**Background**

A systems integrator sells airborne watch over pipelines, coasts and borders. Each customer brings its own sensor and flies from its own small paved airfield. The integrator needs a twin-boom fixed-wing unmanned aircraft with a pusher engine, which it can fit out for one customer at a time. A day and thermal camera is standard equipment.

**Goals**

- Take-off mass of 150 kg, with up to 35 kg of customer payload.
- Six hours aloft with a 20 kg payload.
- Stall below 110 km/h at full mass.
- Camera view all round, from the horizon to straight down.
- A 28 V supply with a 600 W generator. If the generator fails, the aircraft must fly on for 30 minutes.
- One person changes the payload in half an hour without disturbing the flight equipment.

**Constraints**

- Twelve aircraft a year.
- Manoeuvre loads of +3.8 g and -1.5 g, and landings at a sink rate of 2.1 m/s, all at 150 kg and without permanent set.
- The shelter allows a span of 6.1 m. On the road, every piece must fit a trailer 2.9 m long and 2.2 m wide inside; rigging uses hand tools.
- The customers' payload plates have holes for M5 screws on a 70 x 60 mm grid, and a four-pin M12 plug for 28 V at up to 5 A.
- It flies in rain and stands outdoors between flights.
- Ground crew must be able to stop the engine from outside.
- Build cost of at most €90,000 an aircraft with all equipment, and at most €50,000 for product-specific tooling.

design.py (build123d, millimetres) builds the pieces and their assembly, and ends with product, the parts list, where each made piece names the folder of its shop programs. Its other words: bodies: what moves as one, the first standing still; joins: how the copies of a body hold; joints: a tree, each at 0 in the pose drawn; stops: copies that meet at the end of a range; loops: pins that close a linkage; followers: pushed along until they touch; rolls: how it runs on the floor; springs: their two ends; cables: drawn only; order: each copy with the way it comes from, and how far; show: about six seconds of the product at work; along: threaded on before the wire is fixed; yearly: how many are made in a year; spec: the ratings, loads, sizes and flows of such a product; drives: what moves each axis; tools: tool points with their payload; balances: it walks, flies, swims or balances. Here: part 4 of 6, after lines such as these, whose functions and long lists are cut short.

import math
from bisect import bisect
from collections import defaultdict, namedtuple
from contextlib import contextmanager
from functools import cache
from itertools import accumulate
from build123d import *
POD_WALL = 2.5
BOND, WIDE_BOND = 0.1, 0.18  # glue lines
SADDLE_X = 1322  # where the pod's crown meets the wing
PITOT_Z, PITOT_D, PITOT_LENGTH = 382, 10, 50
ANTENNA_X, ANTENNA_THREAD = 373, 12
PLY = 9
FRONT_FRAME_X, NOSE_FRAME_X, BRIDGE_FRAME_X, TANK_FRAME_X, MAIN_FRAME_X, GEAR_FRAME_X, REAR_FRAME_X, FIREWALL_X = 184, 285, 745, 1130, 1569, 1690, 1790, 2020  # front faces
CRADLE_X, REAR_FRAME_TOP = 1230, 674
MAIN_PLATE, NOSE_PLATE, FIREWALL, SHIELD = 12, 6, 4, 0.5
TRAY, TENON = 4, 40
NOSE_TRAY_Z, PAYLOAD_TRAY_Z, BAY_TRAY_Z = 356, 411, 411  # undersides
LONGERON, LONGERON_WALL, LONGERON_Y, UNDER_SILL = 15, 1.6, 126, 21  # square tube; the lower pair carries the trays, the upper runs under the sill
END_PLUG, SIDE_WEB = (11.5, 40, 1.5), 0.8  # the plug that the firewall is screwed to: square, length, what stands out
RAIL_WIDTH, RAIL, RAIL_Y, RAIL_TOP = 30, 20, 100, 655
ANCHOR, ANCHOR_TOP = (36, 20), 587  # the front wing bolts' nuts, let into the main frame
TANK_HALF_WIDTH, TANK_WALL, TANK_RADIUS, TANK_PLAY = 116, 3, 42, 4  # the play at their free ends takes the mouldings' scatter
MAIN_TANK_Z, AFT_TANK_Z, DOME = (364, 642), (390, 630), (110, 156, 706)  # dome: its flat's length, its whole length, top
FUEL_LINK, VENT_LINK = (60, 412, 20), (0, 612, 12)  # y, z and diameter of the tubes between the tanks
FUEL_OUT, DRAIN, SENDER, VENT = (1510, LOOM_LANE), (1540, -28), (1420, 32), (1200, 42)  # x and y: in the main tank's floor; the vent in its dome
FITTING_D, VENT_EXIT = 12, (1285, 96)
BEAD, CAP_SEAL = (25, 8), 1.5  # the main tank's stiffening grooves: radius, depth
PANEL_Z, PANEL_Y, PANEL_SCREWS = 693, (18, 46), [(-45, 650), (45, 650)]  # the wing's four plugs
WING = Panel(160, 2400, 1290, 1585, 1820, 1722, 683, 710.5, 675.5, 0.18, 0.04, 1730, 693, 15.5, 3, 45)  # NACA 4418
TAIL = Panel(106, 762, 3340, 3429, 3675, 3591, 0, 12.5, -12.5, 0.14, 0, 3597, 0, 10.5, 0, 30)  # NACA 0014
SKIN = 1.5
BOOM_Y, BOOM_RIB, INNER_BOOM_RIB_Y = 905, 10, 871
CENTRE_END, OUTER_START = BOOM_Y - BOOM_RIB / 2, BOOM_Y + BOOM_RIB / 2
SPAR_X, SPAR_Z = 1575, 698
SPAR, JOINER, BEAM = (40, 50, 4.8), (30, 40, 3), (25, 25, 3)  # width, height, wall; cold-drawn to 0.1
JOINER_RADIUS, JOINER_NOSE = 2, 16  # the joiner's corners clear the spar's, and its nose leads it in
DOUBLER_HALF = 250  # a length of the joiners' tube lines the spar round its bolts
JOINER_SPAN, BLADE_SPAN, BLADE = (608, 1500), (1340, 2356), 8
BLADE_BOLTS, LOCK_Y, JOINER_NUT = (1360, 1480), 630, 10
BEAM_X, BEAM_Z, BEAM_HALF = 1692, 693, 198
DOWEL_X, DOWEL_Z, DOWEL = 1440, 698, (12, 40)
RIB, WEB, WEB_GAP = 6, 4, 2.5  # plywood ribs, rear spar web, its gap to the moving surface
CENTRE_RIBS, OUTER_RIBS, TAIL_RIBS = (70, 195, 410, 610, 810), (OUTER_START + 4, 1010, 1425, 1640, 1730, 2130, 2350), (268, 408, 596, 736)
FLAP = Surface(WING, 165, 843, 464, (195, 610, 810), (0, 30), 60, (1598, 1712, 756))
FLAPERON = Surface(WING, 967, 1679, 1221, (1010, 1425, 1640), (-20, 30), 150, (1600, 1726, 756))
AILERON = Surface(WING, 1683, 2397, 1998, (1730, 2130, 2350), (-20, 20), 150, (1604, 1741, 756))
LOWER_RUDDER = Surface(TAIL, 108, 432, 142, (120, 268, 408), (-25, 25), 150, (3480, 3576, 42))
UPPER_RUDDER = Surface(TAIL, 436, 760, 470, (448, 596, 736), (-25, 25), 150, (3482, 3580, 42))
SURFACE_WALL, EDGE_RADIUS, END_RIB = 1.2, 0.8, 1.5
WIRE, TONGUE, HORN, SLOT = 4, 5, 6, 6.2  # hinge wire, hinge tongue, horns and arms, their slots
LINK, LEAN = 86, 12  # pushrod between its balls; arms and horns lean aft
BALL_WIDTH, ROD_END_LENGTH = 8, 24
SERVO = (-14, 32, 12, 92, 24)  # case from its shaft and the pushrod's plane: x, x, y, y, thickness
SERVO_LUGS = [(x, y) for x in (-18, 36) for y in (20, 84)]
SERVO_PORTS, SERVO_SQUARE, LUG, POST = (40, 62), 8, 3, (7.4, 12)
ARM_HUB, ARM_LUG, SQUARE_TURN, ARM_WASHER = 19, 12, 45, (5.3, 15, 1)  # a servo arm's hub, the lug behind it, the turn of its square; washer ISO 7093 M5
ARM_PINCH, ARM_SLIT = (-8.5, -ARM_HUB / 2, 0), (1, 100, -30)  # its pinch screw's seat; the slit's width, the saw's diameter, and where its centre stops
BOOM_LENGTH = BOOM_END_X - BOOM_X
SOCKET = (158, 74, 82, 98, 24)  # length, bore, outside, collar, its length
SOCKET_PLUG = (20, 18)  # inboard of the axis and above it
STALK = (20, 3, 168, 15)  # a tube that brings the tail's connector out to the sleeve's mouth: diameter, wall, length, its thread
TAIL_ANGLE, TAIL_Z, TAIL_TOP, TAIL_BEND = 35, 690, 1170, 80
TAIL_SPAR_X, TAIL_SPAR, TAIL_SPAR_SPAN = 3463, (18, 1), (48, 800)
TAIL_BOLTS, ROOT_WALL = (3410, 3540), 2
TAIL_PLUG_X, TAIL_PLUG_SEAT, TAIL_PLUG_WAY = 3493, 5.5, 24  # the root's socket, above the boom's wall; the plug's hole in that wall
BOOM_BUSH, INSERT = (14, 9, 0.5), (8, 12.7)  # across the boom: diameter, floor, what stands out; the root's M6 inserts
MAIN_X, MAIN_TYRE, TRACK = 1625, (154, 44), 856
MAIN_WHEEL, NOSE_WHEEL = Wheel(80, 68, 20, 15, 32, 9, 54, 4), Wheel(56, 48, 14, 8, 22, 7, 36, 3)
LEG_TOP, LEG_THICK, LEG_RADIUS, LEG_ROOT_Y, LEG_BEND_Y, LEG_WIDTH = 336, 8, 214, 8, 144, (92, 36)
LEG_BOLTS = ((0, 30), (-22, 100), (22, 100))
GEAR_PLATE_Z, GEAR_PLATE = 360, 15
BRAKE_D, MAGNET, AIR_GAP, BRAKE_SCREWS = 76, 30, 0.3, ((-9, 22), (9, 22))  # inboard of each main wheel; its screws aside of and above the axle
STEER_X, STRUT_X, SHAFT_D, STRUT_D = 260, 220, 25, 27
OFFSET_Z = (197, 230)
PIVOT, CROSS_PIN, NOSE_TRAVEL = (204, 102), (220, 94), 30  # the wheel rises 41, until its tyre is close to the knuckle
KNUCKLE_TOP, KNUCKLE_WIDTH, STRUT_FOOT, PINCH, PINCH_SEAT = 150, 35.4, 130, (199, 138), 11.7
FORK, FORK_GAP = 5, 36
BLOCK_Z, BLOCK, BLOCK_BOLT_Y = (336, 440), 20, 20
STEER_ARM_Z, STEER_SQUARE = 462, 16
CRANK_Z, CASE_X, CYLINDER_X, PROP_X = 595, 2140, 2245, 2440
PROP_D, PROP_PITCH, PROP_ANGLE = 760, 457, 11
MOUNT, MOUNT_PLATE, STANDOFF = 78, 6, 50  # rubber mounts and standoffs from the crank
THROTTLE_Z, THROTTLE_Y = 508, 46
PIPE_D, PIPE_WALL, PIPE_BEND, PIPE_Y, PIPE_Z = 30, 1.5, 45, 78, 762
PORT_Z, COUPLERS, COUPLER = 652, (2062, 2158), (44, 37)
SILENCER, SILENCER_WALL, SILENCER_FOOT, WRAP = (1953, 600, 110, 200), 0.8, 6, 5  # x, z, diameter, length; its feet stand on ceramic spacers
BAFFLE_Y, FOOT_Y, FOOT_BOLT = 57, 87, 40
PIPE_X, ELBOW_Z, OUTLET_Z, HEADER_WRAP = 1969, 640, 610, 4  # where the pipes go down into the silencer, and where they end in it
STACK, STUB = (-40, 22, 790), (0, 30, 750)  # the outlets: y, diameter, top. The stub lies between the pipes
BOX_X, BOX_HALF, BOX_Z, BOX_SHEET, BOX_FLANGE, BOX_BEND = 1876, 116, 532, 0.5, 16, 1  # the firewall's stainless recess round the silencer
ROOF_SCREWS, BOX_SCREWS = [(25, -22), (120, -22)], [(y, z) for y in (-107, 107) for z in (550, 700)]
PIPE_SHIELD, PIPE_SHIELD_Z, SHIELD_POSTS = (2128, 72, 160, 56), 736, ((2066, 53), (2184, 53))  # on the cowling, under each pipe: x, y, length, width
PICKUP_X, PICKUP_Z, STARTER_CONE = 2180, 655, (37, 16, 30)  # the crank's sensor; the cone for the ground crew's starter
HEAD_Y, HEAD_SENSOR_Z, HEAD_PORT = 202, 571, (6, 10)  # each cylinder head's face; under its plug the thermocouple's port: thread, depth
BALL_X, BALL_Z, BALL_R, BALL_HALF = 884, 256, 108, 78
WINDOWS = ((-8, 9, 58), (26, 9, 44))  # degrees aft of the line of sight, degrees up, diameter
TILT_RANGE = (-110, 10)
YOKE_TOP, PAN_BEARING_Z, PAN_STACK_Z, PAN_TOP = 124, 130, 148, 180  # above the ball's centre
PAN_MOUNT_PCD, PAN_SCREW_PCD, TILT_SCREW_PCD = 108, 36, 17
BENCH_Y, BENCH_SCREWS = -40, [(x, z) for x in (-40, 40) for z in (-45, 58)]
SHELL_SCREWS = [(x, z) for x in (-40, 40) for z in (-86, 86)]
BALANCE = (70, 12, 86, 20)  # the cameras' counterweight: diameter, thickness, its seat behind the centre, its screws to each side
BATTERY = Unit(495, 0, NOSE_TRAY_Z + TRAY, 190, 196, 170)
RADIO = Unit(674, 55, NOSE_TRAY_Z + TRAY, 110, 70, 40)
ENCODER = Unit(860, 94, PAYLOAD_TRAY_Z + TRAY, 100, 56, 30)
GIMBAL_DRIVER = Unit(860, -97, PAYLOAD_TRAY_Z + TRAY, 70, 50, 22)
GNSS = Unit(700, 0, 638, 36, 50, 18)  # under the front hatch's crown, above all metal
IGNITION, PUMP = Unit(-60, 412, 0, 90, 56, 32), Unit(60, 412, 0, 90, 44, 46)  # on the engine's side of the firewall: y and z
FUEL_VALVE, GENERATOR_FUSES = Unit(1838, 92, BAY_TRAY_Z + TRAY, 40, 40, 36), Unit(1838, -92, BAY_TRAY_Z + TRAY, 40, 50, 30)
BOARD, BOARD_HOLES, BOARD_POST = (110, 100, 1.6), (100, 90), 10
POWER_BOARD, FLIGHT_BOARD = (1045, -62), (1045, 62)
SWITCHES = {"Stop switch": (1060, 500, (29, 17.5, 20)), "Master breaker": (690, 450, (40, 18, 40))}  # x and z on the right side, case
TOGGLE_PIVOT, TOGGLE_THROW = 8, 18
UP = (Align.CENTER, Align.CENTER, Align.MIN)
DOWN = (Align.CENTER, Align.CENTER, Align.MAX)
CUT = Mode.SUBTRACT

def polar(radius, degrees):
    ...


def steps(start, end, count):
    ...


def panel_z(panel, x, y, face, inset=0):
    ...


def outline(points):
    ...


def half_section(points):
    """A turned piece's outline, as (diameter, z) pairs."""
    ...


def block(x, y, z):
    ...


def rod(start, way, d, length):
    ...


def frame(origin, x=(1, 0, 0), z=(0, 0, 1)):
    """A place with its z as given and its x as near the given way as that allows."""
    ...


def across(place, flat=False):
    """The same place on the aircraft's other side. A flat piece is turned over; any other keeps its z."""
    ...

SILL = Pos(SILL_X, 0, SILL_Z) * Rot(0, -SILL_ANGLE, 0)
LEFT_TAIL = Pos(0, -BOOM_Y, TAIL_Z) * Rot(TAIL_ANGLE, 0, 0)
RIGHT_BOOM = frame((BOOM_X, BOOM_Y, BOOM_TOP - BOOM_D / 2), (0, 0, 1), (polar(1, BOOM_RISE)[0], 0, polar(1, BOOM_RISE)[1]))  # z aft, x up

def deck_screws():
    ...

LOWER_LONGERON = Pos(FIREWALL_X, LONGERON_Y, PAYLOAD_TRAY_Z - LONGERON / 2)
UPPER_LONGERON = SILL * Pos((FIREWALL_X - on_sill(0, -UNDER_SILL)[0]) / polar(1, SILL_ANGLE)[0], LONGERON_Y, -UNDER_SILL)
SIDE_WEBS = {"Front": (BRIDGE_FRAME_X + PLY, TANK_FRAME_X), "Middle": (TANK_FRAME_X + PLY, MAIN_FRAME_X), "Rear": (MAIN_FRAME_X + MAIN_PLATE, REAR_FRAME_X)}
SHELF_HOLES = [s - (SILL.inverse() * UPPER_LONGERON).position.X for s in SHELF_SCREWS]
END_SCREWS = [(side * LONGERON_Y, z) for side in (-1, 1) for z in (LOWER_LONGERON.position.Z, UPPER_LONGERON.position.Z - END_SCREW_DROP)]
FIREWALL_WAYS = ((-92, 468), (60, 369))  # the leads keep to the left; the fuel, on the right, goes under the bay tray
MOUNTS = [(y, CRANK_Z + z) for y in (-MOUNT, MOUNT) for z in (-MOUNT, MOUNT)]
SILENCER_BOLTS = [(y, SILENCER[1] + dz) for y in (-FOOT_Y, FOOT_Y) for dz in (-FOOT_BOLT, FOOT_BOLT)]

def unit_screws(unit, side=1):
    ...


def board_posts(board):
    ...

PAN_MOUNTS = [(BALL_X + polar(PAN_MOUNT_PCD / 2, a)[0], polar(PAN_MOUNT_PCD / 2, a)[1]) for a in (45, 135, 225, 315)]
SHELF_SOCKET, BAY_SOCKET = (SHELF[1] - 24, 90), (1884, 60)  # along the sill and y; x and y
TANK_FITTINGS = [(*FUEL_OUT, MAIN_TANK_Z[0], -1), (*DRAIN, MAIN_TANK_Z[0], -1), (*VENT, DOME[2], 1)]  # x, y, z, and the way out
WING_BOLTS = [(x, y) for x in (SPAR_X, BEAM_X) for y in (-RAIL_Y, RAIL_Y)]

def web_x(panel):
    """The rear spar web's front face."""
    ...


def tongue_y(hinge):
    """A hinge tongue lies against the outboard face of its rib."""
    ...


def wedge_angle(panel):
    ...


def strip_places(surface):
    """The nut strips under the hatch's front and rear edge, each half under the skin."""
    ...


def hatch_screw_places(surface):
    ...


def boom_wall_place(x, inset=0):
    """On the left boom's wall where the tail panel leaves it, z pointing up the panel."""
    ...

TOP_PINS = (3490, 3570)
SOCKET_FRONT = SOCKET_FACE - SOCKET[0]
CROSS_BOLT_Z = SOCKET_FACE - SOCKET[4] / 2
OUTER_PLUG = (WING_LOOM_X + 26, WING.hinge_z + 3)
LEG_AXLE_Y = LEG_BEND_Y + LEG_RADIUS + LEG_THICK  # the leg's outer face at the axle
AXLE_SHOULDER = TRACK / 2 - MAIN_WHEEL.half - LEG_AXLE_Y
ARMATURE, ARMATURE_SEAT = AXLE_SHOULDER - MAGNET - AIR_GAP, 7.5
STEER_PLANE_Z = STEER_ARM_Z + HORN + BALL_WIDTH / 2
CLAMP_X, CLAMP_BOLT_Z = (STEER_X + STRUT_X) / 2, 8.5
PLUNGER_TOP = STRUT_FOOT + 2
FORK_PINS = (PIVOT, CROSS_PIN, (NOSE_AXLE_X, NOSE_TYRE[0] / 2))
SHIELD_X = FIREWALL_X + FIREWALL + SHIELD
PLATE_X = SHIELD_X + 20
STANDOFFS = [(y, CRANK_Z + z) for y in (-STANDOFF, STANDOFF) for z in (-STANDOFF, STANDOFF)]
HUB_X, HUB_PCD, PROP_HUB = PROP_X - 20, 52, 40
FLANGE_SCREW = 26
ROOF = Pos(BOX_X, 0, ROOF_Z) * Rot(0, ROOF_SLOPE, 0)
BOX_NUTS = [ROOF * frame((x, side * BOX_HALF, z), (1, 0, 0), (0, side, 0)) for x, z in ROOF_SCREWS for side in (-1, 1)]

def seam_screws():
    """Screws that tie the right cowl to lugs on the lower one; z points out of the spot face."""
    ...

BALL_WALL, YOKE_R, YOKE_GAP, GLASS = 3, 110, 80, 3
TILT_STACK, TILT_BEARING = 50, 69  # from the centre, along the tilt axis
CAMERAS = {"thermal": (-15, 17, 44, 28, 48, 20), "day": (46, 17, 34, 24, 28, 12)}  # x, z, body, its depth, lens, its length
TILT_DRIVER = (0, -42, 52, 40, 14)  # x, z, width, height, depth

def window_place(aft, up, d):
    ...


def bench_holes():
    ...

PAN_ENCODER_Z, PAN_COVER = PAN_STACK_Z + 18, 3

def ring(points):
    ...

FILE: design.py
def make_panel_socket():
    """M12 socket, screwed into an M16 x 1.5 hole from +z, or potted in a plain one."""
    with BuildPart() as socket:
        revolve(half_section([(0, -12), (16, -12), (16, 0), (19, 0), (19, 4), (12, 4), (12, -5), (0, -5)]), Axis.Z)
    return socket.part


def make_cable_plug():
    with BuildPart() as plug:
        revolve(half_section([(0, -8), (12, -8), (12, 0), (18, 0), (18, 12), (16, 13), (16, 26), (10, 34), (0, 34)]), Axis.Z)
    return plug.part


def make_pitot_tube():
    """A Prandtl probe: total pressure at its tip, static pressure at a ring of holes."""
    with BuildPart() as probe:
        revolve(half_section([(2, -20), (PITOT_D, -20), (PITOT_D, PITOT_LENGTH - 4), (5, PITOT_LENGTH), (2, PITOT_LENGTH)]), Axis.Z)
        for angle in range(0, 360, 90):
            add(rod((*polar(PITOT_D / 2, angle), PITOT_LENGTH - 30), (*polar(-1, angle), 0), 1, 2), mode=CUT)
    return probe.part


def make_antenna():
    """A blade with a whip below it; the origin is its seat under the keel."""
    with BuildPart() as antenna:
        with BuildSketch():
            SlotOverall(36, 16)
        extrude(amount=-76)
        add(rod((-8, 0, -76), (0, 0, -1), 10, 76))
        add(rod((0, 0, 0), (0, 0, 1), ANTENNA_THREAD, 14))
    return antenna.part


def toggle(case):
    """The panel's inner face lies on z = 0, the bush outside."""
    with BuildPart() as switch:
        Box(*case, align=DOWN)
        Cylinder(12 / 2, 12, align=UP)  # M12 x 1
        add(rod((0, 0, TOGGLE_PIVOT - 4.2), (0, 0, 1), 8.1, 12), mode=CUT)
    return switch.part


def toggle_lever():
    with BuildPart() as lever:
        with Locations(Pos(0, 0, TOGGLE_PIVOT) * Rot(0, -TOGGLE_THROW / 2, 0)):
            Sphere(4)
            Cone(2, 2.5, 20, align=UP)
    return lever.part


def make_stop_switch_lever():
    return toggle_lever()


def make_master_breaker_lever():
    return toggle_lever()


def make_stop_switch():
    return toggle(SWITCHES["Stop switch"][2])


def make_master_breaker():
    return toggle(SWITCHES["Master breaker"][2])


def make_cap_seal():
    return ring([(24.2, 0), (33, 0), (33, CAP_SEAL), (24.2, CAP_SEAL)])


def tank_elbow(inside):
    """Bonded into a tank's wall, which lies under z = 0; its barb points along x."""
    with BuildPart() as fitting:
        revolve(half_section([(0, -inside), (FITTING_D, -inside), (FITTING_D, 0), (20, 0), (20, 2), (FITTING_D, 2), (FITTING_D, 12), (0, 12)]), Axis.Z)
        revolve(Plane.XY.offset(7) * outline([(0, 0), (24, 0), (24, 2.7), (19, 3.4), (19, 2.9), (0, 2.9)]), Axis((0, 0, 7), (1, 0, 0)))
        add(rod((0, 0, -inside), (0, 0, 1), 5, inside + 9.5), mode=CUT)
        add(rod((0, 0, 7), (1, 0, 0), 4.2, 24), mode=CUT)
    return fitting.part


def make_hose_tail():
    return tank_elbow(8)  # it stands above the floor, where water gathers


def make_vent_valve():
    return tank_elbow(18)


def make_drain_valve():
    return ring([(0, -TANK_WALL), (FITTING_D, -TANK_WALL), (FITTING_D, 0), (20, 0), (20, 2), (FITTING_D, 2), (FITTING_D, 22), (0, 22)])


def make_level_sender():
    return ring([(0, 0), (26, 0), (26, 9), (22, 11), (0, 11)])


def cable_bush(bore, hole, flange, length):
    return ring([(bore, -length), (hole, -length), (hole, 0), (flange, 0), (flange, 1), (bore, 1)])


def make_motor_lead_bush():
    return cable_bush(3.5, 6, 8, 3.5)


def make_encoder_lead_bush():
    return cable_bush(3.5, 6, 8, 10.5)


def make_brake_lead_bush():
    return cable_bush(3.5, 6, 8, POD_WALL + 1)


def make_vent_bush():
    return cable_bush(6.2, 9, 12, POD_WALL + 1)

def make_loom_bush():
    return cable_bush(5.6, 8, 11, BEAM[0])


def make_board_post():
    with BuildPart() as post:
        with BuildSketch():
            RegularPolygon(5.5 / 2, 6, major_radius=False)
        extrude(amount=BOARD_POST)
        Cylinder(3 / 2, 6, align=DOWN)
        add(rod((0, 0, BOARD_POST), (0, 0, -1), 3, 7), mode=CUT)
    return post.part


def unit_box(unit, fins=0):
    """A cased unit with a mounting flange at each end; its sockets are left off."""
    with BuildPart() as box:
        Box(unit.length, unit.width, unit.height, align=UP)
        fillet(box.edges().filter_by(Axis.Z), 4)
        with BuildSketch():
            RectangleRounded(unit.length + 22, unit.width, 4)
            with Locations([(x - unit.x, y - unit.y) for x, y in unit_screws(unit)]):
                Circle(4.5 / 2, mode=CUT)
        extrude(amount=3)
        for y in steps(-unit.width / 2 + 10, unit.width / 2 - 10, fins) if fins else ():
            add(block((-unit.length / 2, unit.length / 2), (y - 2, y + 2), (unit.height - 8, unit.height)), mode=CUT)
    return box.part


def make_board():
    with BuildPart() as board:
        with BuildSketch():
            Rectangle(BOARD[0], BOARD[1])
            with GridLocations(*BOARD_HOLES, 2, 2):
                Circle(3.2 / 2, mode=CUT)
        extrude(amount=BOARD[2])
    return board.part


def make_power_board():
    return make_board()


def make_flight_board():
    return make_board()


# ======== Where every copy sits, what it is joined to, and in which order it goes in

PLACES, BODIES = defaultdict(list), defaultdict(list, airframe=[])
ORDER, JOINS, JOINTS, LOOPS, DRIVES, CABLES, STANDARD = [], [], [], [], [], [], {}
OPEN_STEPS = [ORDER]
X, Y, Z = Vector(1, 0, 0), Vector(0, 1, 0), Vector(0, 0, 1)
SCREW_NORMS = {"Cap screw": "ISO4762", "Button screw": "ISO7380", "Countersunk screw": "ISO10642", "Set screw": "ISO4026"}
SERVO_RATED, SERVO_PEAK = 6, 10


def listed(vector):
    return [round(v, 4) for v in Vector(vector)]


def join(how, copy, *others):
    JOINS.extend([copy, other, how] for other in others)


class Bench:
    """Puts pieces in coordinates of its own, as drawn or on the aircraft's other side."""

    def __init__(self, base=Location(), mirrored=False):
        self.base, self.mirrored = base, mirrored

    def at(self, place):
        return Bench(self.base * place, self.mirrored)

    def place(self, place=Location(), flat=False):
        return across(self.base * place, flat) if self.mirrored else self.base * place

    def point(self, point):
        return self.place(Pos(Vector(point))).position

    def way(self, way):
        return self.point(way) - self.point((0, 0, 0))

    def put(self, piece, place=Location(), body="airframe", flat=False, turn=Location()):
        PLACES[piece].append(self.place(place, flat) * turn)
        BODIES[body].append(f"{piece}-{len(PLACES[piece])}")
        return BODIES[body][-1]

    def step(self, copies, way=None, travel=40):
        OPEN_STEPS[-1].append({"put": copies} if way is None else {"put": copies, "from": listed(self.way(way).normalized()), "travel": round(travel)})
        return copies

    def fit(self, piece, place=Location(), way=None, travel=40, glue=(), **how):
        copy = self.put(piece, place, **how)
        self.step([copy], way, travel)
        join("glue", copy, *glue)
        return copy

    def fit_all(self, piece, places, travel=20, body="airframe"):
        """Small pieces that each come along their own z; those that come the same way share a step."""
        ways = defaultdict(list)
        for place in places:
            ways[tuple(listed(Plane(place).z_dir))].append(self.put(piece, place, body))
        return [copy for way, copies in ways.items() for copy in self.step(copies, way, travel)]

    def lay(self, piece, place=Location(), how="poured", glue=()):
        """What has no way in: foam, tape and sealing strip."""
        copy = self.fit(piece, place, glue=glue)
        OPEN_STEPS[-1][-1]["in_place"] = how
        return copy

    def screws(self, kind, d, length, places, body="airframe", reach=10):
        name = f"{kind} M{d}x{length}"
        STANDARD[name] = f"{SCREW_NORMS[kind]} M{d}x{length}"
        return self.fit_all(name, places, length + reach, body)

    @contextmanager
    def group(self, name, way=None, travel=40, **moves):
        """What is fitted inside is built aside, and then goes in as one."""
        OPEN_STEPS.append([])
        yield
        ORDER.append({"group": name, "steps": OPEN_STEPS.pop()})
        self.step(["@" + name], way, travel)
        OPEN_STEPS[-1][-1].update(moves)

    def hinge(self, name, on, moves, at, axis, travel=None, **more):
        axis = self.way(axis) * (-1 if self.mirrored else 1)
        JOINTS.append({"name": name, "type": "hinge", "on": on, "moves": moves, "at": listed(self.point(at)), "axis": listed(axis), **({"range": list(travel)} if travel else {}), **more})

    def cable(self, d, corners, finish="black rubber", bodies=("airframe",)):
        """Straight runs between the corners, which are rounded; the last of the bodies takes the rest of the run."""
        points, through = [self.point(p) for p in corners], []
        ways = [(b - a).normalized() for a, b in zip(points, points[1:])]
        body = lambda k: bodies[min(k, len(bodies) - 1)]
        for k in range(1, len(points) - 1):
            reach = max(3.8 * d * math.tan(math.radians(ways[k - 1].get_angle(ways[k]) / 2)), d)
            through += [[body(k), listed(points[k] - ways[k - 1] * reach), listed(ways[k - 1])], [body(k), listed(points[k] + ways[k] * reach), listed(ways[k])]]
        CABLES.append({"d": d, "finish": finish, "through": [[body(0), listed(points[0]), listed(ways[0])], *through, [body(len(points)), listed(points[-1]), listed(ways[-1])]]})


AIRFRAME = Bench()
WINGS = {"right": Bench(), "left": Bench(mirrored=True)}
TAILS = {"left": Bench(LEFT_TAIL), "right": Bench(LEFT_TAIL, True)}


def upright(x):
    """A flat piece across the aircraft."""
    return Plane.YZ.offset(x).location


def lengthwise(y, x=0, z=0):
    """A flat piece along the aircraft."""
    return Pos(x, y, z) * Plane.XZ.location


def facing(point, way):
    return frame(point, X, way)


# ---- Servo linkages. The origin lies on the driven hinge in the pushrod's plane: x from the servo to the hinge, y along the hinge

def servo_linkage(bench, name, driven, arm, travel, speed, posts, way, tapped=False):
    """Fits the servo with its arm and pushrod onto four posts that stand on its +z or -z side."""
    servo, pushrod = f"{name} servo", f"{name} pushrod"
    tip_x, tip_z = polar(arm, 90 - LEAN)
    shaft, ends = Pos(-LINK, 0, 0), [Vector(tip_x - LINK, 0, tip_z), Vector(tip_x, 0, tip_z)]
    with bench.group(f"{name} servo and rod", way, 70):
        unit = bench.step([bench.put("Servo case", shaft, flat=True), bench.put("Servo output", shaft * Rot(0, LEAN + SQUARE_TURN, 0), servo, True)])
        join("clamp", bench.fit("Long arm" if arm == WING.arm else "Short arm", arm_place(-LINK), -Y, 15, body=servo, flat=True), unit[1])
        bench.screws("Cap screw", 3, 16, [arm_place(-LINK) * facing(ARM_PINCH, -Y)], servo)
        bench.fit_all("Arm washer", [facing((-LINK, BALL_WIDTH / 2, 0), -Y)], 10, servo)
        bench.screws("Button screw", 5, 8, [facing((-LINK, BALL_WIDTH / 2 - ARM_WASHER[2], 0), -Y)], servo)
        with bench.group(f"{name} rod", -Y, 15):
            bench.fit("Pushrod", facing(ends[0] + X * (LINK - 60) / 2, -X), body=pushrod)
            for end, out, body in zip(ends, (-X, X), (servo, driven)):
                bench.fit("Lock nut", frame(end - out * (ROD_END_LENGTH + 2), Y, out), out, 20, body=pushrod)
                bench.step([bench.put("Rod end", frame(end, Z, out), pushrod), bench.put("Rod end ball", frame(end, Z, out), body)], out, 20)
        bench.screws("Button screw", 4, 14, [facing(ends[0] - Y * BALL_WIDTH / 2, -Y)], servo)
    lugs = [facing((x - LINK, y, -posts * LUG / 2), Z * -posts) for x, y in SERVO_LUGS]
    if tapped:
        bench.screws("Cap screw", 3, 10, lugs)
    else:
        bench.fit_all("Tapping screw", lugs)
    bench.hinge(name, "airframe", driven, (0, 0, 0), Y, travel)
    bench.hinge(servo, "airframe", servo, (-LINK, 0, 0), Y)
    bench.hinge(pushrod, servo, pushrod, ends[0], Y)
    LOOPS.append({"between": [pushrod, driven], "at": listed(bench.point(ends[1])), "axis": listed(bench.way(Y))})
    DRIVES.append({"joint": name, "by": unit, "rated": SERVO_RATED, "peak": SERVO_PEAK, "speed": speed})


def arm_place(x):
    way = polar(1, 90 - LEAN)
    return frame((x, (BALL_WIDTH + HORN) / 2, 0), (way[0], 0, way[1]), Y)


def horn_screw(bench, driven, arm):
    x, z = polar(arm, 90 - LEAN)
    bench.screws("Button screw", 4, 14, [facing((x, -BALL_WIDTH / 2, z), -Y)], driven)


# ---- Wing and tail

SURFACE_NAMES = {FLAP: "flap", FLAPERON: "flaperon", AILERON: "aileron", LOWER_RUDDER: "lower rudder", UPPER_RUDDER: "upper rudder"}


def fit_tongues(bench, web, surfaces):
    """The hinge tongues go through the web from its front."""
    panel = surfaces[0].panel
    places = {y: lengthwise(tongue_y(y), panel.hinge, panel.hinge_z) for surface in surfaces for y in surface.hinges}
    tongues = {y: bench.put("Wing hinge" if panel is WING else "Tail hinge", place, flat=True) for y, place in places.items()}
    join("glue", web, *bench.step(list(tongues.values()), -X, 45))
    for tongue, bush in zip(tongues.values(), bench.fit_all("Hinge bush", places.values(), 10)):
        join("press", tongue, bush)
    return tongues


def fit_ribs(bench, name, stations, which, way, travel, spar):
    return {stations[k]: bench.fit(f"{name} rib {k + 1}", lengthwise(stations[k]), way, travel(stations[k]), spar(stations[k]), flat=True) for k in which}


def bond_ribs(ribs, web, tongues):
    join("glue", web, *ribs.values())
    for y in ribs.keys() & tongues.keys():
        join("glue", tongues[y], ribs[y])


def fit_strips(bench, skin_copy, surfaces):
    for place in [place for surface in surfaces for place in strip_places(surface)]:
        bench.fit("Nut strip", place, -Z, 20, [skin_copy])


def fit_surface(bench, side, surface, way, mouth):
    """Its hinge wire goes in from the panel's open end, which lies at the station `mouth`."""
    panel, name = surface.panel, f"{side} {SURFACE_NAMES[surface]}"
    kind, piece = ("Wing", SURFACE_NAMES[surface].capitalize()) if panel is WING else ("Tail", "Ruddervator")
    hinge = bench.at(Pos(panel.hinge, 0, panel.hinge_z))
    drooped = hinge.at(Rot(0, panel.droop, 0))
    with bench.group(name, X, 60):
        profile = drooped.fit(piece, Pos(0, surface.start, 0), body=name, flat=True, turn=Rot(0, -wedge_angle(panel), 0))
        for y, out in ((surface.start + END_RIB / 2, -Y), (surface.end - END_RIB / 2, Y)):
            drooped.fit(f"{kind} end rib", lengthwise(y), out, 10, [profile], body=name, flat=True)
        hinge.fit(f"{kind} horn", lengthwise(surface.rod + (BALL_WIDTH + HORN) / 2), -X, 90, [profile], body=name, flat=True)
    hinge.fit(f"{piece} wire", facing((0, surface.start, 0), Y), way, max(mouth - surface.start, surface.end - mouth) + 10, body=name)
    hinge.screws("Set screw", 3, 6, [facing((0, surface.rod + (BALL_WIDTH + HORN) / 2, -WIRE / 2 - 6), -Z)], name)


def fit_servo_hatch(bench, side, surface):
    panel, name = surface.panel, f"{side} {SURFACE_NAMES[surface]}"
    linkage = bench.at(Pos(panel.hinge, surface.rod, panel.hinge_z))
    with bench.group(f"{name} hatch", Z, 90):
        bench.fit(f"{name.capitalize()} hatch")
        servo_linkage(linkage, name, name, panel.arm, surface.travel, surface.speed, 1, -Z)
    bench.screws("Countersunk screw", 3, 6, hatch_screw_places(surface))
    horn_screw(linkage, name, panel.arm)


def servo_port(surface, k, corridor):
    """The last two corners of a cable that ends on a servo's front face."""
    y, z = surface.rod + SERVO_PORTS[k], surface.panel.hinge_z
    return [(corridor, y, z), (surface.panel.hinge - LINK + SERVO[0], y, z)]


def fit_socket(bench, place):
    return bench.fit_all("Panel socket", [place])


def fit_plug(bench, place):
    return bench.fit_all("Cable plug", [place * Pos(0, 0, 4)], 12)


OUTER_SOCKET = facing((OUTER_PLUG[0], OUTER_START, OUTER_PLUG[1]), Y)
SOCKET_PLATE = RIGHT_BOOM * Rot(0, 0, math.degrees(math.atan2(*SOCKET_PLUG))) * Pos(0, 0, SOCKET_FRONT)
BOOM_SOCKET = SOCKET_PLATE * Pos(math.hypot(*SOCKET_PLUG) - 3, 0, TRAY)
STALK_SOCKET = BOOM_SOCKET * Pos(0, 0, STALK[2])
BOOM_AXIS = Plane(RIGHT_BOOM).z_dir
ROOT_SOCKET = LEFT_TAIL.inverse() * boom_wall_place(TAIL_PLUG_X, -TAIL_PLUG_SEAT) * Rot(180, 0, 0)
TAIL_SEATS = [LEFT_TAIL.inverse() * boom_wall_place(x, -BOOM_BUSH[2]) * Rot(180, 0, 0) for x in TAIL_BOLTS]
WING_LIP = (SADDLE_X, 0, panel_z(WING, SADDLE_X, 0, 1))


def centre_wing():
    b = AIRFRAME
    with b.group("centre wing", turn={"at": listed(WING_LIP), "axis": [0, -1, 0], "angle": 6}, path=[[40, 0, 25], [0, 0, 200]]):
        spar = b.fit("Centre spar", Pos(SPAR_X, 0, SPAR_Z))
        doubler = b.fit("Spar doubler", Pos(SPAR_X, 0, SPAR_Z), Y, OUTER_START + DOUBLER_HALF + 20, [spar])
        thread_on = lambda w, which: fit_ribs(w, "Centre", CENTRE_RIBS, which, Y, lambda y: BOOM_Y - y + 20, lambda y: [spar])
        ribs = {side: thread_on(w, (0, 1)) for side, w in WINGS.items()}
        beam = b.fit("Rear beam", Pos(BEAM_X, 0, BEAM_Z), Y, 2 * BEAM_HALF + 20, [rib for side in ribs.values() for rib in side.values()])
        for side, w in WINGS.items():
            ribs[side] |= thread_on(w, (2, 3, 4))
        join("glue", beam, *b.fit_all("Loom bush", [facing((BEAM_X + BEAM[0] / 2, side * y, BEAM_Z), X) for side in (-1, 1) for y in PANEL_Y], 30))
        for x, y in WING_BOLTS:
            name, z, tubes = ("Front", SPAR_Z - SPAR[1] / 2, [spar, doubler]) if x == SPAR_X else ("Rear", BEAM_Z - BEAM[1] / 2, [beam])
            b.fit(f"{name} wing bush", Pos(x, y, z), -Z, 60, tubes)
        with b.group("centre web", X, 30):
            web = b.fit("Centre web", upright(web_x(WING) + WEB / 2))
            for side, w in WINGS.items():
                bond_ribs(ribs[side], web, fit_tongues(w, web, [FLAP]))
        for side, w in WINGS.items():
            with w.group(f"{side} boom rib", Y, 60):
                plate = w.fit("Boom rib", lengthwise(BOOM_Y), glue=[spar], flat=True)
                with w.group(f"{side} boom socket", BOOM_AXIS, 140):
                    socket = w.fit("Boom socket", RIGHT_BOOM)
                    with w.group(f"{side} socket plate", -BOOM_AXIS, STALK[2] + 20):
                        disc = w.fit("Socket plate", SOCKET_PLATE)
                        join("weld", disc, *w.fit_all("Plug stalk", [BOOM_SOCKET]))
                    join("weld", socket, plate, disc)
                join("weld", socket, w.fit("Inner boom rib", lengthwise(INNER_BOOM_RIB_Y), -Y, 30, [spar, web], flat=True))
                fit_socket(w, STALK_SOCKET)
                fit_socket(w, OUTER_SOCKET)
        bonded = [web, *[rib for side in ribs.values() for rib in side.values()]]
        lower = b.fit("Centre lower skin", way=-Z, travel=60, glue=bonded)
        with b.group("centre upper skin", Z, 70):
            upper = b.fit("Centre upper skin", glue=[*bonded, lower])
            for w in WINGS.values():
                fit_strips(w, upper, [FLAP])
            for place in deck_screws():
                b.fit("Nut tab", place * Pos(0, 0, -2 - SKIN - 0.22), -Z, 20, [upper])
        b.lay("Centre foam", glue=[upper, lower])
        for side, w in WINGS.items():
            fit_surface(w, side, FLAP, Y, OUTER_START)
            fit_servo_hatch(w, side, FLAP)
            sleeve_copy = w.fit(f"{side.capitalize()} boom sleeve", way=X, travel=330, glue=[lower])
            w.fit(f"{side.capitalize()} boom nose", way=-Z, travel=40, glue=[lower, sleeve_copy])
    for x, top, length in ((SPAR_X, SPAR_Z + SPAR[1] / 2, 150), (BEAM_X, BEAM_Z + BEAM[1] / 2, 70)):
        b.fit_all("Washer M8", [Pos(x, y, top) for y in (-RAIL_Y, RAIL_Y)], 30)
        b.screws("Cap screw", 8, length, [Pos(x, y, top + 1.6) for y in (-RAIL_Y, RAIL_Y)], reach=30)


def outer_wing(side):
    w, hand, surfaces = WINGS[side], side.capitalize(), [FLAPERON, AILERON]
    fit_plug(w, OUTER_SOCKET)
    with w.group(f"{side} wing", Y, OUTER_START - JOINER_SPAN[0] + JOINER_NOSE + 20):
        joiner = w.fit("Joiner", Pos(SPAR_X, 0, SPAR_Z), flat=True)
        w.fit("Joiner nut", Pos(SPAR_X, LOCK_Y, SPAR_Z - JOINER[1] / 2 + JOINER[2]), -Y, 50, [joiner])
        blade = w.fit("Outer spar", upright(SPAR_X + (JOINER[0] + BLADE) / 2), X, 20, [joiner], flat=True)
        ribs = fit_ribs(w, "Outer", OUTER_RIBS, (1, 0), -Y, lambda y: y - JOINER_SPAN[0] + 20, lambda y: [joiner])
        ribs |= fit_ribs(w, "Outer", OUTER_RIBS, range(2, 7), Y, lambda y: BLADE_SPAN[1] - y + 20, lambda y: [joiner if y < JOINER_SPAN[1] else blade])
        w.fit("Joiner nose", facing((SPAR_X, JOINER_SPAN[0], SPAR_Z), -Y), -Y, 15, [joiner])
        w.screws("Cap screw", 8, 12, [facing((SPAR_X + JOINER[0] / 2 - JOINER[2], y, SPAR_Z), -X) for y in BLADE_BOLTS], reach=35)
        w.fit("Wing dowel", facing((DOWEL_X, OUTER_RIBS[0] - DOWEL[1] / 2 - 2, DOWEL_Z), Y), -Y, 40, [ribs[OUTER_RIBS[0]]])
        with w.group(f"{side} web", X, 30):
            web = w.fit("Outer web", upright(web_x(WING) + WEB / 2), flat=True)
            tongues = fit_tongues(w, web, surfaces)
        bond_ribs(ribs, web, tongues)
        lower = w.fit(f"{hand} lower skin", way=-Z, travel=60, glue=[web, *ribs.values()])
        with w.group(f"{side} upper skin", Z, 70):
            upper = w.fit(f"{hand} upper skin", glue=[web, lower, *ribs.values()])
            fit_strips(w, upper, surfaces)
        w.lay(f"{hand} wing foam", glue=[upper, lower])
        for surface in surfaces[::-1]:
            fit_surface(w, side, surface, -Y, OUTER_START)
            fit_servo_hatch(w, side, surface)
        w.fit(f"{hand} tip", way=Y, travel=40, glue=[upper, lower])
    w.screws("Cap screw", 6, 16, [facing((SPAR_X, LOCK_Y, SPAR_Z - SPAR[1] / 2), -Z)], reach=20)


def boom(side):
    """Laid against its tail root, once its lead is plugged in there."""
    w, t = WINGS[side], TAILS[side]
    fit_plug(t, ROOT_SOCKET)
    with t.group(f"{side} boom", Plane(TAIL_SEATS[0]).z_dir, 70):
        cone = w.fit("Boom", RIGHT_BOOM * Rot(0, 0, 90 - TAIL_ANGLE))
        for name, seat in zip(("Front", "Rear"), TAIL_SEATS):
            join("weld", cone, *t.fit_all(f"{name} boom bush", [seat], 80))
        w.fit("Boom ferrule", RIGHT_BOOM, -BOOM_AXIS, 80, [cone])
        w.fit("Boom cap", RIGHT_BOOM * Pos(0, 0, BOOM_LENGTH), BOOM_AXIS, 40, [cone])
    t.screws("Cap screw", 6, 20, [seat * Pos(0, 0, BOOM_BUSH[1]) for seat in TAIL_SEATS], reach=70)


def tail_half(side, way):
    t, hand, surfaces = TAILS[side], side.capitalize(), [LOWER_RUDDER, UPPER_RUDDER]
    with AIRFRAME.group(f"{side} tail", way, 40):
        root = t.fit(f"{hand} tail root")
        join("press", root, *t.fit_all("Tail insert", TAIL_SEATS))  # melted in
        join("glue", root, *t.fit_all("Tail socket", [ROOT_SOCKET]))
        spar = t.fit("Tail spar", facing((TAIL_SPAR_X, TAIL_SPAR_SPAN[0], 0), Y), Y, 80, [root])
        ribs = fit_ribs(t, "Tail", TAIL_RIBS, range(len(TAIL_RIBS)), Y, lambda y: TAIL_SPAR_SPAN[1] - y + 20, lambda y: [spar])
        with t.group(f"{side} tail web", X, 30):
            web = t.fit("Tail web", upright(web_x(TAIL) + WEB / 2), flat=True)
            bond_ribs(ribs, web, fit_tongues(t, web, surfaces))
        inner = t.fit(f"{hand} tail inner skin", way=-Z, travel=40, glue=[root, web, *ribs.values()])
        with t.group(f"{side} tail outer skin", Z, 40):
            outer = t.fit(f"{hand} tail outer skin", glue=[root, web, inner, *ribs.values()])
            fit_strips(t, outer, surfaces)
        for surface in surfaces[::-1]:
            fit_surface(t, side, surface, -Y, 0)
            fit_servo_hatch(t, side, surface)
        return t.fit(f"{hand} tail top", way=Y, travel=60, glue=[spar, inner, outer])


def tail():
    """Tail and booms go on together; the plugs are done up at the sleeves' mouths before they slide home."""
    for w in WINGS.values():
        fit_plug(w, STALK_SOCKET)
    with AIRFRAME.group("tail", BOOM_AXIS, SOCKET[0] + 80):
        left = tail_half("left", None)
        pins = AIRFRAME.fit_all("Tail dowel", [facing((x, -20, TAIL_TOP), Y) for x in TOP_PINS], 30)
        right = tail_half("right", Y)
        for top in (left, right):
            join("glue", top, *pins)
        join("glue", left, right)
        for side in WINGS:
            boom(side)
    for w in WINGS.values():
        w.screws("Cap screw", 8, 100, [RIGHT_BOOM * facing((-SOCKET[3] / 2, 0, CROSS_BOLT_Z), -X)], reach=20)


# ---- Landing gear

def wheel(bench, name, kind, size, bearing, on, travel):
    """z runs along the axle from the wheel's middle."""
    halves = (bench.at(Rot(0, 0, 60) * Rot(180, 0, 0)), bench)

    def half(b, way):
        rim = b.fit(f"{kind} rim", way=way, travel=30, body=name)
        place = Pos(0, 0, size.half - size.width)
        rings = b.step([b.put(f"Bearing {bearing} outer ring", place, name), b.put(f"Bearing {bearing} inner ring", place, on)], Z, 20)
        join("press", rim, rings[0])
        return rim

    with bench.group(name, Z, travel):
        first = half(halves[0], None)
        bench.fit(f"{kind} wheel spacer", Pos(0, 0, size.width - size.half), Z, 30, body=on)
        tyre_copy = bench.fit(f"{kind} tyre", way=Z, travel=50, body=name)
        join("press", tyre_copy, first, half(halves[1], Z))
        for b in halves:
            b.screws("Cap screw", size.screw, 25 if size is MAIN_WHEEL else 16, [Pos(*polar(size.pcd / 2, a), size.half - size.screw - 1) for a in (0, 120, 240)], name)
        if size is MAIN_WHEEL:
            inboard = halves[0].at(Pos(0, 0, size.half) * Rot(0, 0, 60))
            inboard.fit("Brake armature", way=Z, travel=15, body=name)
            inboard.screws("Cap screw", 4, 16, [Pos(*polar(size.pcd / 2, a), ARMATURE_SEAT) for a in (0, 120, 240)], name)
    JOINTS.append({"name": name, "type": "hinge", "on": on, "moves": name, "at": listed(bench.point((0, 0, 0))), "axis": [0, -1, 0]})


def main_gear(side, turn):
    b = Bench(Pos(MAIN_X, 0, 0) * Rot(0, 0, turn))
    b.step([b.put("Leg spacer", Pos(x, y, LEG_TOP)) for x, y in LEG_BOLTS], -Z, 40)
    b.fit("Main leg", way=-Z, travel=30)
    b.fit("Leg clamp", Pos(0, LEG_BOLTS[1][1], LEG_TOP - LEG_THICK - 6), -Z, 20)
    b.screws("Cap screw", 8, 45, [facing((*LEG_BOLTS[0], LEG_TOP - LEG_THICK), -Z)])
    b.screws("Cap screw", 8, 55, [facing((x, y, LEG_TOP - LEG_THICK - 6), -Z) for x, y in LEG_BOLTS[1:]])
    axle = b.at(facing((0, LEG_AXLE_Y, MAIN_TYRE[0] / 2), Y))
    axle.fit("Main axle", way=Z, travel=40)
    axle.fit_all("Axle nut", [facing((0, 0, -LEG_THICK), -Z)], 25)
    brake = axle.at(Rot(0, 0, 180))
    brake.fit("Brake magnet", way=Z, travel=90)
    brake.screws("Cap screw", 5, 16, [facing((x, up, -LEG_THICK), -Z) for x, up in BRAKE_SCREWS])
    wheel(axle.at(Pos(0, 0, AXLE_SHOULDER + MAIN_WHEEL.half)), f"{side} wheel", "Main", MAIN_WHEEL, 6002, "airframe", 60)
    axle.fit("Axle cap", Pos(0, 0, AXLE_SHOULDER + 2 * MAIN_WHEEL.half), Z, 10)
    axle.screws("Button screw", 8, 16, [Pos(0, 0, AXLE_SHOULDER + 2 * MAIN_WHEEL.half + 3)])


STEERING = Bench(frame((STEER_X, 0, STEER_PLANE_Z), -X, -Y))


def steering_head():
    """The nose frame with the steering shaft and its servo."""
    b = AIRFRAME
    plate = b.fit("Nose frame", upright(NOSE_FRAME_X))
    for z, bush in zip(BLOCK_Z, (facing((STEER_X, 0, BLOCK_Z[0]), -Z), Pos(STEER_X, 0, BLOCK_Z[1] + BLOCK))):
        block_copy = b.fit("Steering block", Pos(STEER_X, 0, z + BLOCK / 2), -X, 20)
        join("press", block_copy, *b.fit_all("Steering bush", [bush]))
        b.screws("Cap screw", 6, 16, [facing((NOSE_FRAME_X + NOSE_PLATE, y, z + BLOCK / 2), X) for y in (-BLOCK_BOLT_Y, BLOCK_BOLT_Y)])
    b.fit("Steering bracket", way=X, travel=20, glue=[plate])
    b.fit("Steering shaft", frame((STEER_X, 0, 0), STEERING.way(Plane(arm_place(0)).x_dir)), -Z, 150, body="nose leg")
    STEERING.fit("Steering arm", arm_place(0), -Y, 15, body="nose leg")
    b.fit("Axle cap", Pos(STEER_X, 0, STEER_ARM_Z + HORN), Z, 10, body="nose leg")
    b.screws("Button screw", 8, 16, [Pos(STEER_X, 0, STEER_ARM_Z + HORN + 3)], "nose leg")
    servo_linkage(STEERING, "steering", "nose leg", WING.arm, (-30, 30), 90, -1, Z)
    horn_screw(STEERING, "nose leg", WING.arm)
    return plate


def nose_gear():
    b, leg = AIRFRAME, "nose leg"
    clamp = Pos(CLAMP_X, 0, sum(OFFSET_Z) / 2)
    halves = [b.fit("Offset clamp", clamp, Y, 30, body=leg)]
    with b.group("nose strut", -Y, 60):
        knuckle = b.fit("Knuckle", body=leg)
        fork = Bench(Plane.XZ.location)  # z toward the left
        with fork.group("nose fork", -Z, 60):
            fork.fit("Fork plate", Pos(0, 0, -(FORK_GAP + FORK) / 2), body="nose fork")
            fork.fit_all("Fork pin", [Pos(*pin) for pin in FORK_PINS], body="nose fork")
            fork.screws("Button screw", 5, 12, [facing((*pin, -FORK_GAP / 2 - FORK), -Z) for pin in FORK_PINS], "nose fork")
            axle = fork.at(Pos(*FORK_PINS[2]))
            axle.fit("Nose axle collar", Pos(0, 0, -FORK_GAP / 2), Z, 45, body="nose fork")
            wheel(axle, "nose wheel", "Nose", NOSE_WHEEL, 608, "nose fork", 50)
            axle.fit("Nose axle collar", Pos(0, 0, NOSE_WHEEL.half), Z, 10, body="nose fork")
        fork.fit("Fork plate", Pos(0, 0, (FORK_GAP + FORK) / 2), Z, 10, body="nose fork")
        fork.screws("Button screw", 5, 12, [Pos(*pin, FORK_GAP / 2 + FORK) for pin in FORK_PINS], "nose fork")
        b.fit("Plunger", Pos(STRUT_X, 0, 0), Z, 70, body="plunger")
        b.fit("Nose spring", Pos(STRUT_X, 0, PLUNGER_TOP), Z, 40, body=leg)
        strut = b.fit("Nose strut", Pos(STRUT_X, 0, 0), Z, 110, body=leg)
        b.screws("Cap screw", 6, 25, [facing((PINCH[0], -PINCH_SEAT, PINCH[1]), -Y)], leg)
    halves.append(b.fit("Offset clamp", clamp * Rot(180, 0, 0), -Y, 30, body=leg))
    b.screws("Cap screw", 6, 25, [clamp * Rot(turn, 0, 0) * facing((0.5, 12.5, CLAMP_BOLT_Z), Y) for turn in (0, 180)], leg)
    join("clamp", knuckle, strut)
    for half in halves:
        join("clamp", half, strut, "Steering shaft-1")
    b.hinge("nose link", leg, "nose fork", (PIVOT[0], 0, PIVOT[1]), -Y, (0, NOSE_TRAVEL))
    JOINTS.append({"name": "plunger", "type": "slide", "on": leg, "moves": "plunger", "at": [STRUT_X, 0, PLUNGER_TOP], "axis": [0, 0, 1], "range": [0, 9.1]})


# ---- Camera turret

TURRET = Bench(Pos(BALL_X, 0, BALL_Z))


def fit_unit(bench, parts, z, way=Z, travel=40):
    """A bought unit of a fixed and a moving piece, each with its body."""
    return bench.step([bench.put(piece, Pos(0, 0, z), body) for piece, body in parts], way, travel)


def tilt_unit(way, parts, z):
    b = TURRET.at(frame((0, 0, 0), -Z, way))
    with TURRET.group(f"{parts[0][0].lower()} unit", Y, 60):
        housing = b.fit("Tilt housing", body="camera ball")
        outer, inner = fit_unit(b, (("Bearing 6805 outer ring", "camera ball"), ("Bearing 6805 inner ring", "yoke")), TILT_BEARING, -Z)
        shaft = b.fit("Tilt shaft", way=-Z, travel=45, body="yoke")
        unit = fit_unit(b, parts, z, -Z)
    join("press", housing, outer)
    join("press", shaft, inner)
    join("glue", housing, unit[0], "Ball front-1")
    join("glue", shaft, unit[1])
    return b, unit


def camera_turret():
    b, ball = TURRET, "camera ball"
    AIRFRAME.fit_all("Camera buffer", [Pos(x, y, PAYLOAD_TRAY_Z + TRAY) for x, y in PAN_MOUNTS])
    with b.group("pan drive", Z, 70):
        housing = b.fit("Pan housing")
        outer, inner = fit_unit(b, (("Pan bearing outer ring", "airframe"), ("Pan bearing inner ring", "yoke")), PAN_BEARING_Z, travel=60)
        shaft = b.fit("Pan shaft", way=Z, travel=60, body="yoke")
        motor = fit_unit(b, (("Pan stator", "airframe"), ("Pan rotor", "yoke")), PAN_STACK_Z, travel=45)
        reader, scale_ring = fit_unit(b, (("Encoder reader", "airframe"), ("Encoder ring", "yoke")), PAN_ENCODER_Z, travel=25)
        cover = b.fit("Pan cover", way=Z, travel=25, glue=[reader])
        case, rotor = fit_unit(b, (("Slip ring case", "airframe"), ("Slip ring rotor", "yoke")), PAN_TOP + PAN_COVER, travel=45)
        b.fit("Motor lead bush", facing((0, -39, PAN_STACK_Z + 14), -Y), -Y, 10, [housing])
        b.fit("Encoder lead bush", Pos(0, -26.5, PAN_TOP + PAN_COVER), Z, 15, [cover])
    join("press", shaft, inner)
    join("glue", housing, outer, motor[0])  # retaining compound: a press would distort the thin ring
    join("glue", shaft, motor[1], scale_ring, rotor)
    join("glue", cover, case)
    AIRFRAME.screws("Cap screw", 4, 12, [Pos(x, y, BALL_Z + PAN_TOP + PAN_COVER) for x, y in PAN_MOUNTS])
    b.fit("Yoke", way=-Z, travel=30, body="yoke")
    b.screws("Cap screw", 4, 20, [facing((*polar(PAN_SCREW_PCD / 2, a), YOKE_TOP - 8), -Z) for a in (45, 135, 225, 315)], "yoke")
    with b.group(ball, -Z, 230):
        front = b.fit("Ball front", body=ball)
        for name, size in zip(("Thermal window", "Day window"), WINDOWS):
            join("glue", front, *b.fit_all(name, [window_place(*size)], body=ball))
        bench = b.at(lengthwise(BENCH_Y + 3))  # z toward the windows
        with bench.group("sensors", -Z, 90):
            bench.fit("Sensor bench", body=ball)
            for name, (x, z, size, *_) in zip(("Thermal camera", "Day camera", "Tilt driver"), (*CAMERAS.values(), TILT_DRIVER)):
                bench.fit(name, Pos(x, z, 3), Z, 20, body=ball)
            bench.screws("Cap screw", 3, 8, [facing((x, z, 0), -Z) for x, z in bench_holes()], ball)
        bench.fit_all("Tapping screw", [facing((x, z, 0), -Z) for x, z in BENCH_SCREWS], 50, ball)
        driven, tilt_motor = tilt_unit(X, (("Tilt stator", ball), ("Tilt rotor", "yoke")), TILT_STACK)
        idle, _ = tilt_unit(-X, (("Encoder reader", ball), ("Encoder ring", "yoke")), TILT_STACK + 4)
        with b.group("ball rear", Y, 60):
            b.fit("Ball rear", body=ball)
            weight = b.at(lengthwise(BALANCE[2]))
            weight.fit("Counterweight", way=Z, travel=20, body=ball)
            weight.fit_all("Long tapping screw", [Pos(x, 0, BALANCE[1]) for x in (-BALANCE[3], BALANCE[3])], 30, ball)
        b.fit_all("Tapping screw", [facing((x, 3, z), Y) for x, z in SHELL_SCREWS], 70, ball)
    for end in (driven, idle):
        end.screws("Cap screw", 3, 10, [Pos(*polar(TILT_SCREW_PCD / 2, a), YOKE_GAP + 5) for a in (0, 120, 240)], "yoke", 30)
    b.hinge("pan", "airframe", "yoke", (0, 0, 0), Z)
    b.hinge("tilt", "yoke", ball, (0, 0, 0), -X, TILT_RANGE)
    DRIVES.extend([{"joint": "pan", "by": motor, "rated": 0.75, "peak": 2.1, "speed": 60}, {"joint": "tilt", "by": tilt_motor, "rated": 0.5, "peak": 1.4, "speed": 60}])


# ---- Engine

THROTTLE = Bench(frame((CYLINDER_X, THROTTLE_Y, THROTTLE_Z), X, -Z))


def on_crank(x, way=X, y=0, z=CRANK_Z):
    return frame((x, y, z), (0, *polar(1, PROP_ANGLE)), way)


def silencer_box():
    b = AIRFRAME
    with b.group("silencer box", Z, 220):
        box = b.fit("Silencer box")
        join("weld", box, b.fit("Box floor", Pos(0, 0, BOX_Z - BOX_SHEET), -Z, 10))
        join("crimp", box, *b.fit_all("Rivet nut", [*BOX_NUTS, *[facing((FIREWALL_X, y, z), X) for y, z in BOX_SCREWS]]))
    b.screws("Cap screw", 4, 12, [facing((SHIELD_X, y, z), X) for y, z in BOX_SCREWS])


def silencer():
    """One weldment with its pipes, over which the box's roof is threaded. Gives the front elbows."""
    b, (x, z, d, length) = AIRFRAME, SILENCER
    b.fit_all("Ceramic spacer", [on_crank(FIREWALL_X, -X, y, z) for y, z in SILENCER_BOLTS])
    with b.group("silencer", path=[[-11, 0, 2], [0, 0, 220]]):
        can = b.fit("Silencer can", frame((x, 0, z), Z, Y))
        for piece, y, travel in (("Silencer baffle", BAFFLE_Y, 60), ("Silencer end", length / 2, 20)):
            join("weld", can, *b.fit_all(piece, [facing((x, side * y, z), Y * side) for side in (-1, 1)], travel))
        for piece, (y, *_) in (("Silencer stub", STUB), ("Silencer stack", STACK)):
            join("weld", can, b.fit(piece, Pos(PIPE_X, y, OUTLET_Z), Z, 60))
        join("weld", can, *b.fit_all("Silencer foot", [Pos(0, y, z) * upright(x + d / 2) for y in (-FOOT_Y, FOOT_Y)]))
        b.fit("Box roof", ROOF, Z, 100)
        elbows = {side: w.fit("Front elbow", Pos(PIPE_X, PIPE_Y, ELBOW_Z), Z, 110) for side, w in WINGS.items()}
        join("weld", can, *elbows.values())
        join("tie", b.lay("Insulating wrap", frame((x, 0, z), Z, Y), "wound"), can)
    b.screws("Cap screw", 6, 20, [on_crank(SHIELD_X, X, y, z) for y, z in SILENCER_BOLTS])
    b.screws("Button screw", 4, 8, [place * Pos(0, 0, BOX_SHEET) for place in BOX_NUTS])
    return elbows


def engine_mounts():
    b = AIRFRAME
    b.fit_all("Engine buffer", [on_crank(SHIELD_X, X, y, z) for y, z in MOUNTS], 30)
    for y, z in MOUNTS:
        for piece, x in (("Washer M8", FIREWALL_X), ("Locking nut M8", FIREWALL_X - 1.6)):
            b.fit_all(piece, [on_crank(x, -X, y, z)])
            ORDER[-1]["path"] = [[-20, 0, 0], [0, 0, 150] if z > BOX_Z else [0, 2 * y, 0]]  # down into the silencer's box, or from the side under it
    b.fit_all("Grommet", [on_crank(FIREWALL_X, X, y, z) for y, z in FIREWALL_WAYS])


def engine():
    b = AIRFRAME
    with b.group("engine", X, 40):
        unit = b.step([b.put("Engine"), b.put("Crankshaft", body="propeller"), THROTTLE.put("Throttle lever", body="throttle")])
        b.fit_all("Crank sensor", [Pos(PICKUP_X, 0, PICKUP_Z)])
        b.fit_all("Head sensor", [facing((CYLINDER_X, side * HEAD_Y, HEAD_SENSOR_Z), Y * side) for side in (-1, 1)])
        stator_copy, _ = b.step([b.put("Generator stator"), b.put("Generator rotor", body="propeller")], -X, 60)
        join("press", stator_copy, unit[0])
        b.screws("Button screw", 8, 16, [on_crank(CASE_X - 51, -X)], "propeller")
        servo_linkage(THROTTLE, "throttle", "throttle", TAIL.arm, (-40, 40), 150, -1, Z, True)
        horn_screw(THROTTLE, "throttle", TAIL.arm)
        b.step([b.put("Engine standoff", on_crank(CASE_X, -X, y, z)) for y, z in STANDOFFS], -X)
        b.fit("Engine plate", upright(PLATE_X), -X, 20)
        b.screws("Cap screw", 8, 110, [on_crank(PLATE_X, -X, y, z) for y, z in STANDOFFS])
    b.screws("Cap screw", 8, 12, [on_crank(PLATE_X + MOUNT_PLATE, X, y, z) for y, z in MOUNTS])
    b.hinge("propeller", "airframe", "propeller", (PROP_X, 0, CRANK_Z), -X)
    DRIVES.append({"joint": "propeller", "by": unit[:2], "rated": 25, "peak": 28, "speed": 39000})

def exhaust(side, front_elbow):
    w = WINGS[side]
    with w.group(f"{side} exhaust", path=[[25, 0, 0], [0, 0, 110]]):
        header = w.fit("Header", frame((CYLINDER_X, PIPE_Y, PORT_Z), -X))
        join("weld", header, w.fit("Header flange", Pos(CYLINDER_X, PIPE_Y, PORT_Z), -Z, 15))
        join("tie", w.lay("Header wrap", Pos(CYLINDER_X, PIPE_Y, PORT_Z + 9), "wound"), header)
        couplers = []
        for x in COUPLERS[::-1]:
            if couplers:
                middle = w.fit("Middle pipe", facing((x + 1, PIPE_Y, PIPE_Z), X), -X, 35)
            couplers.append(w.fit("Coupler", facing((x - COUPLER[0] / 2, PIPE_Y, PIPE_Z), X), -X, 35))
            for dx in (13, -13):
                join("clamp", w.fit("Band clamp", frame((x + dx, PIPE_Y, PIPE_Z), Z, X), -X, 50), couplers[-1])
    for coupler, pipe in zip(couplers, (header, front_elbow)):
        join("press", coupler, pipe, middle)  # its slit cuffs are pushed on, and drawn tight by the clips round them
    w.screws("Cap screw", 6, 16, [Pos(CYLINDER_X, PIPE_Y + y, PORT_Z + 4) for y in (-FLANGE_SCREW, FLANGE_SCREW)])


def cowl(side):
    w = WINGS[side]
    with w.group(f"{side} cowl", Y, 260):
        w.fit(f"{side.capitalize()} cowl")
        w.fit("Pipe shield", Pos(0, 0, PIPE_SHIELD_Z + 1 / 2), Z, 10, flat=True)
        w.fit_all("Tapping screw", [Pos(x, y, PIPE_SHIELD_Z + 1) for x, y in SHIELD_POSTS])
    w.fit_all("Tapping screw", seam_screws())


def propeller():
    b = AIRFRAME
    b.fit("Propeller", on_crank(PROP_X), X, 30, body="propeller")
    b.fit("Propeller washer", on_crank(HUB_X + PROP_HUB), X, 10, body="propeller")
    b.screws("Cap screw", 8, 60, [on_crank(HUB_X + PROP_HUB + 6) * Pos(*polar(HUB_PCD / 2, a)) for a in range(0, 360, 60)], "propeller")


# ---- Pod

EQUIPMENT = (("Battery", BATTERY, 1), ("Radio", RADIO, 1), ("Radio", RADIO, -1), ("Video encoder", ENCODER, 1), ("Gimbal driver", GIMBAL_DRIVER, 1),
             ("Satellite receiver", GNSS, 1), ("Fuel valve", FUEL_VALVE, 1), ("Generator fuses", GENERATOR_FUSES, 1), ("Ignition box", IGNITION, 1), ("Fuel pump", PUMP, 1))
BEHIND_FIREWALL = Bench(frame((SHIELD_X, 0, 0), Y, X))
SHELF_TOP = SILL * Pos(0, 0, LONGERON / 2 - UNDER_SILL + TRAY)
BOARD_Z = PAYLOAD_TRAY_Z + TRAY + BOARD_POST


def tank_bay():
    """From the main tank to the bay tray. Gives its frames, and the tray."""
    b = AIRFRAME
    main = b.fit("Main frame", upright(MAIN_FRAME_X))
    b.fit("Edge strip", upright(MAIN_FRAME_X), -Z, 25, [main])
    with b.group("main tank", -X, 20):
        main_tank = b.fit("Main tank", glue=[main])
        for name, (x, y, z, way), heading in zip(("Hose tail", "Drain valve", "Vent valve"), TANK_FITTINGS, (X, X, Y)):
            b.fit(name, frame((x, y, z), heading, Z * way), Z * way, 25, [main_tank])
        b.fit("Level sender", facing((*SENDER, MAIN_TANK_Z[0] - BOND), -Z), -Z, 10, [main_tank])
        cradle = b.fit("Tank cradle", upright(CRADLE_X), -Z, 40, [main_tank])
    links = [b.fit(name, facing((MAIN_FRAME_X + MAIN_PLATE / 2 - 15, y, z), X), X, 30, [main_tank]) for name, (y, z, _) in (("Tank link", FUEL_LINK), ("Vent link", VENT_LINK))]
    for y in (-RAIL_Y, RAIL_Y):
        b.fit("Bolt anchor", Pos(SPAR_X, y, ANCHOR_TOP), X, 20, [main])
    plate = b.fit("Gear plate", Pos(0, 0, GEAR_PLATE_Z), X, 20, [main])
    gear = b.fit("Gear frame", upright(GEAR_FRAME_X), X, 20, [plate])
    b.fit("Aft tank", way=X, travel=30, glue=[main, gear, *links])
    rails = [b.fit("Wing rail", Pos(0, y, RAIL_TOP), X, 30, [main]) for y in (-RAIL_Y, RAIL_Y)]
    rear = b.fit("Rear frame", upright(REAR_FRAME_X), X, 30, rails)
    b.fit("Plug panel", upright(REAR_FRAME_X - TRAY), -X, 10)
    b.screws("Cap screw", 4, 12, [facing((REAR_FRAME_X + PLY, y, z), X) for y, z in PANEL_SCREWS])
    b.fit_all("Panel socket", PANEL_SOCKETS)
    return cradle, main, gear, rear, b.fit("Bay tray", Pos(0, 0, BAY_TRAY_Z), X, 20, [rear])


def longerons(side):
    w, tubes = WINGS[side], []
    for name, place in (("Lower", LOWER_LONGERON), ("Upper", UPPER_LONGERON)):
        with w.group(f"{side} {name.lower()} longeron", Y, 60):
            tubes.append(w.fit(f"{name} longeron", place, flat=True))
            w.fit(f"{name} end plug", place, Plane(place).x_dir, END_PLUG[1] + 10, tubes[-1:])
            if name == "Upper":
                join("crimp", tubes[-1], *w.fit_all("Rivet nut", [place * Pos(x, 0, LONGERON / 2) for x in SHELF_HOLES]))
    return tubes


def skeleton():
    """Frames, trays and tanks between four longerons. Gives the frames that the pod's halves are bonded to."""
    b = AIRFRAME
    bridge = b.fit("Bridge frame", upright(BRIDGE_FRAME_X))
    b.fit("Receiver tray", Pos(0, 0, GNSS.z - TRAY), -X, 20, [bridge])
    tray = b.fit("Nose tray", Pos(0, 0, NOSE_TRAY_Z), -X, 20, [bridge])
    with b.group("steering head", -X, 110):
        nose = steering_head()
    join("glue", nose, tray)
    payload_tray = b.fit("Payload tray", Pos(0, 0, PAYLOAD_TRAY_Z), X, 20, [bridge])
    tank_frame = b.fit("Tank frame", upright(TANK_FRAME_X), X, 20, [payload_tray])
    tubes = {"right": longerons("right")}
    with b.group("tank bay", -Y, 300):
        cradle, main, gear, rear, bay_tray = tank_bay()
    tubes["left"] = longerons("left")
    for side, (lower, upper) in tubes.items():
        join("glue", lower, nose, bridge, payload_tray, tank_frame, cradle, main, gear, rear, bay_tray)
        join("glue", upper, nose, bridge, tank_frame, main, rear)
        for name in SIDE_WEBS:
            WINGS[side].fit(f"{name} side web", lengthwise(LONGERON_Y + (LONGERON + SIDE_WEB) / 2 + BOND), Y, 30, [lower, upper], flat=True)
    firewall = b.fit("Firewall", upright(FIREWALL_X), X, 20, [bay_tray])
    b.fit("Heat shield", upright(FIREWALL_X + FIREWALL), X, 10, [firewall])
    b.screws("Cap screw", 5, 16, [facing((SHIELD_X, y, z), X) for y, z in END_SCREWS])
    return nose, bridge, tank_frame, cradle, main, gear, rear, firewall


PANEL_SOCKETS = [facing((REAR_FRAME_X - TRAY, side * y, PANEL_Z), -X) for side in (-1, 1) for y in PANEL_Y]


def equipment():
    b = AIRFRAME
    for name, unit, side in EQUIPMENT:
        bench = BEHIND_FIREWALL if unit in (IGNITION, PUMP) else b
        bench.fit(name, Pos(unit.x, side * unit.y, unit.z), Z, 20)
        if unit is RADIO:
            ORDER[-1]["path"] = [[0, 0, 200], [-120, 0, 0], [0, 0, 200]]  # past the receiver's tray
        elif unit in (ENCODER, GIMBAL_DRIVER):
            ORDER[-1]["path"] = [[0, 0, 40], [0, -unit.y / 2, 0], [0, 0, 300]]  # past the upper longeron
        bench.screws("Cap screw", 4, 8, [Pos(x, y, unit.z + 3) for x, y in unit_screws(unit, side)])
    fit_socket(b, Pos(*BAY_SOCKET, BAY_TRAY_Z + TRAY))
    for name, board in (("Power board", POWER_BOARD), ("Flight board", FLIGHT_BOARD)):
        b.fit_all("Board post", [Pos(x, y, BOARD_Z - BOARD_POST) for x, y in board_posts(board)])
        b.fit(name, Pos(*board, BOARD_Z), Z, 20)
        b.screws("Cap screw", 3, 6, [Pos(x, y, BOARD_Z + BOARD[2]) for x, y in board_posts(board)])
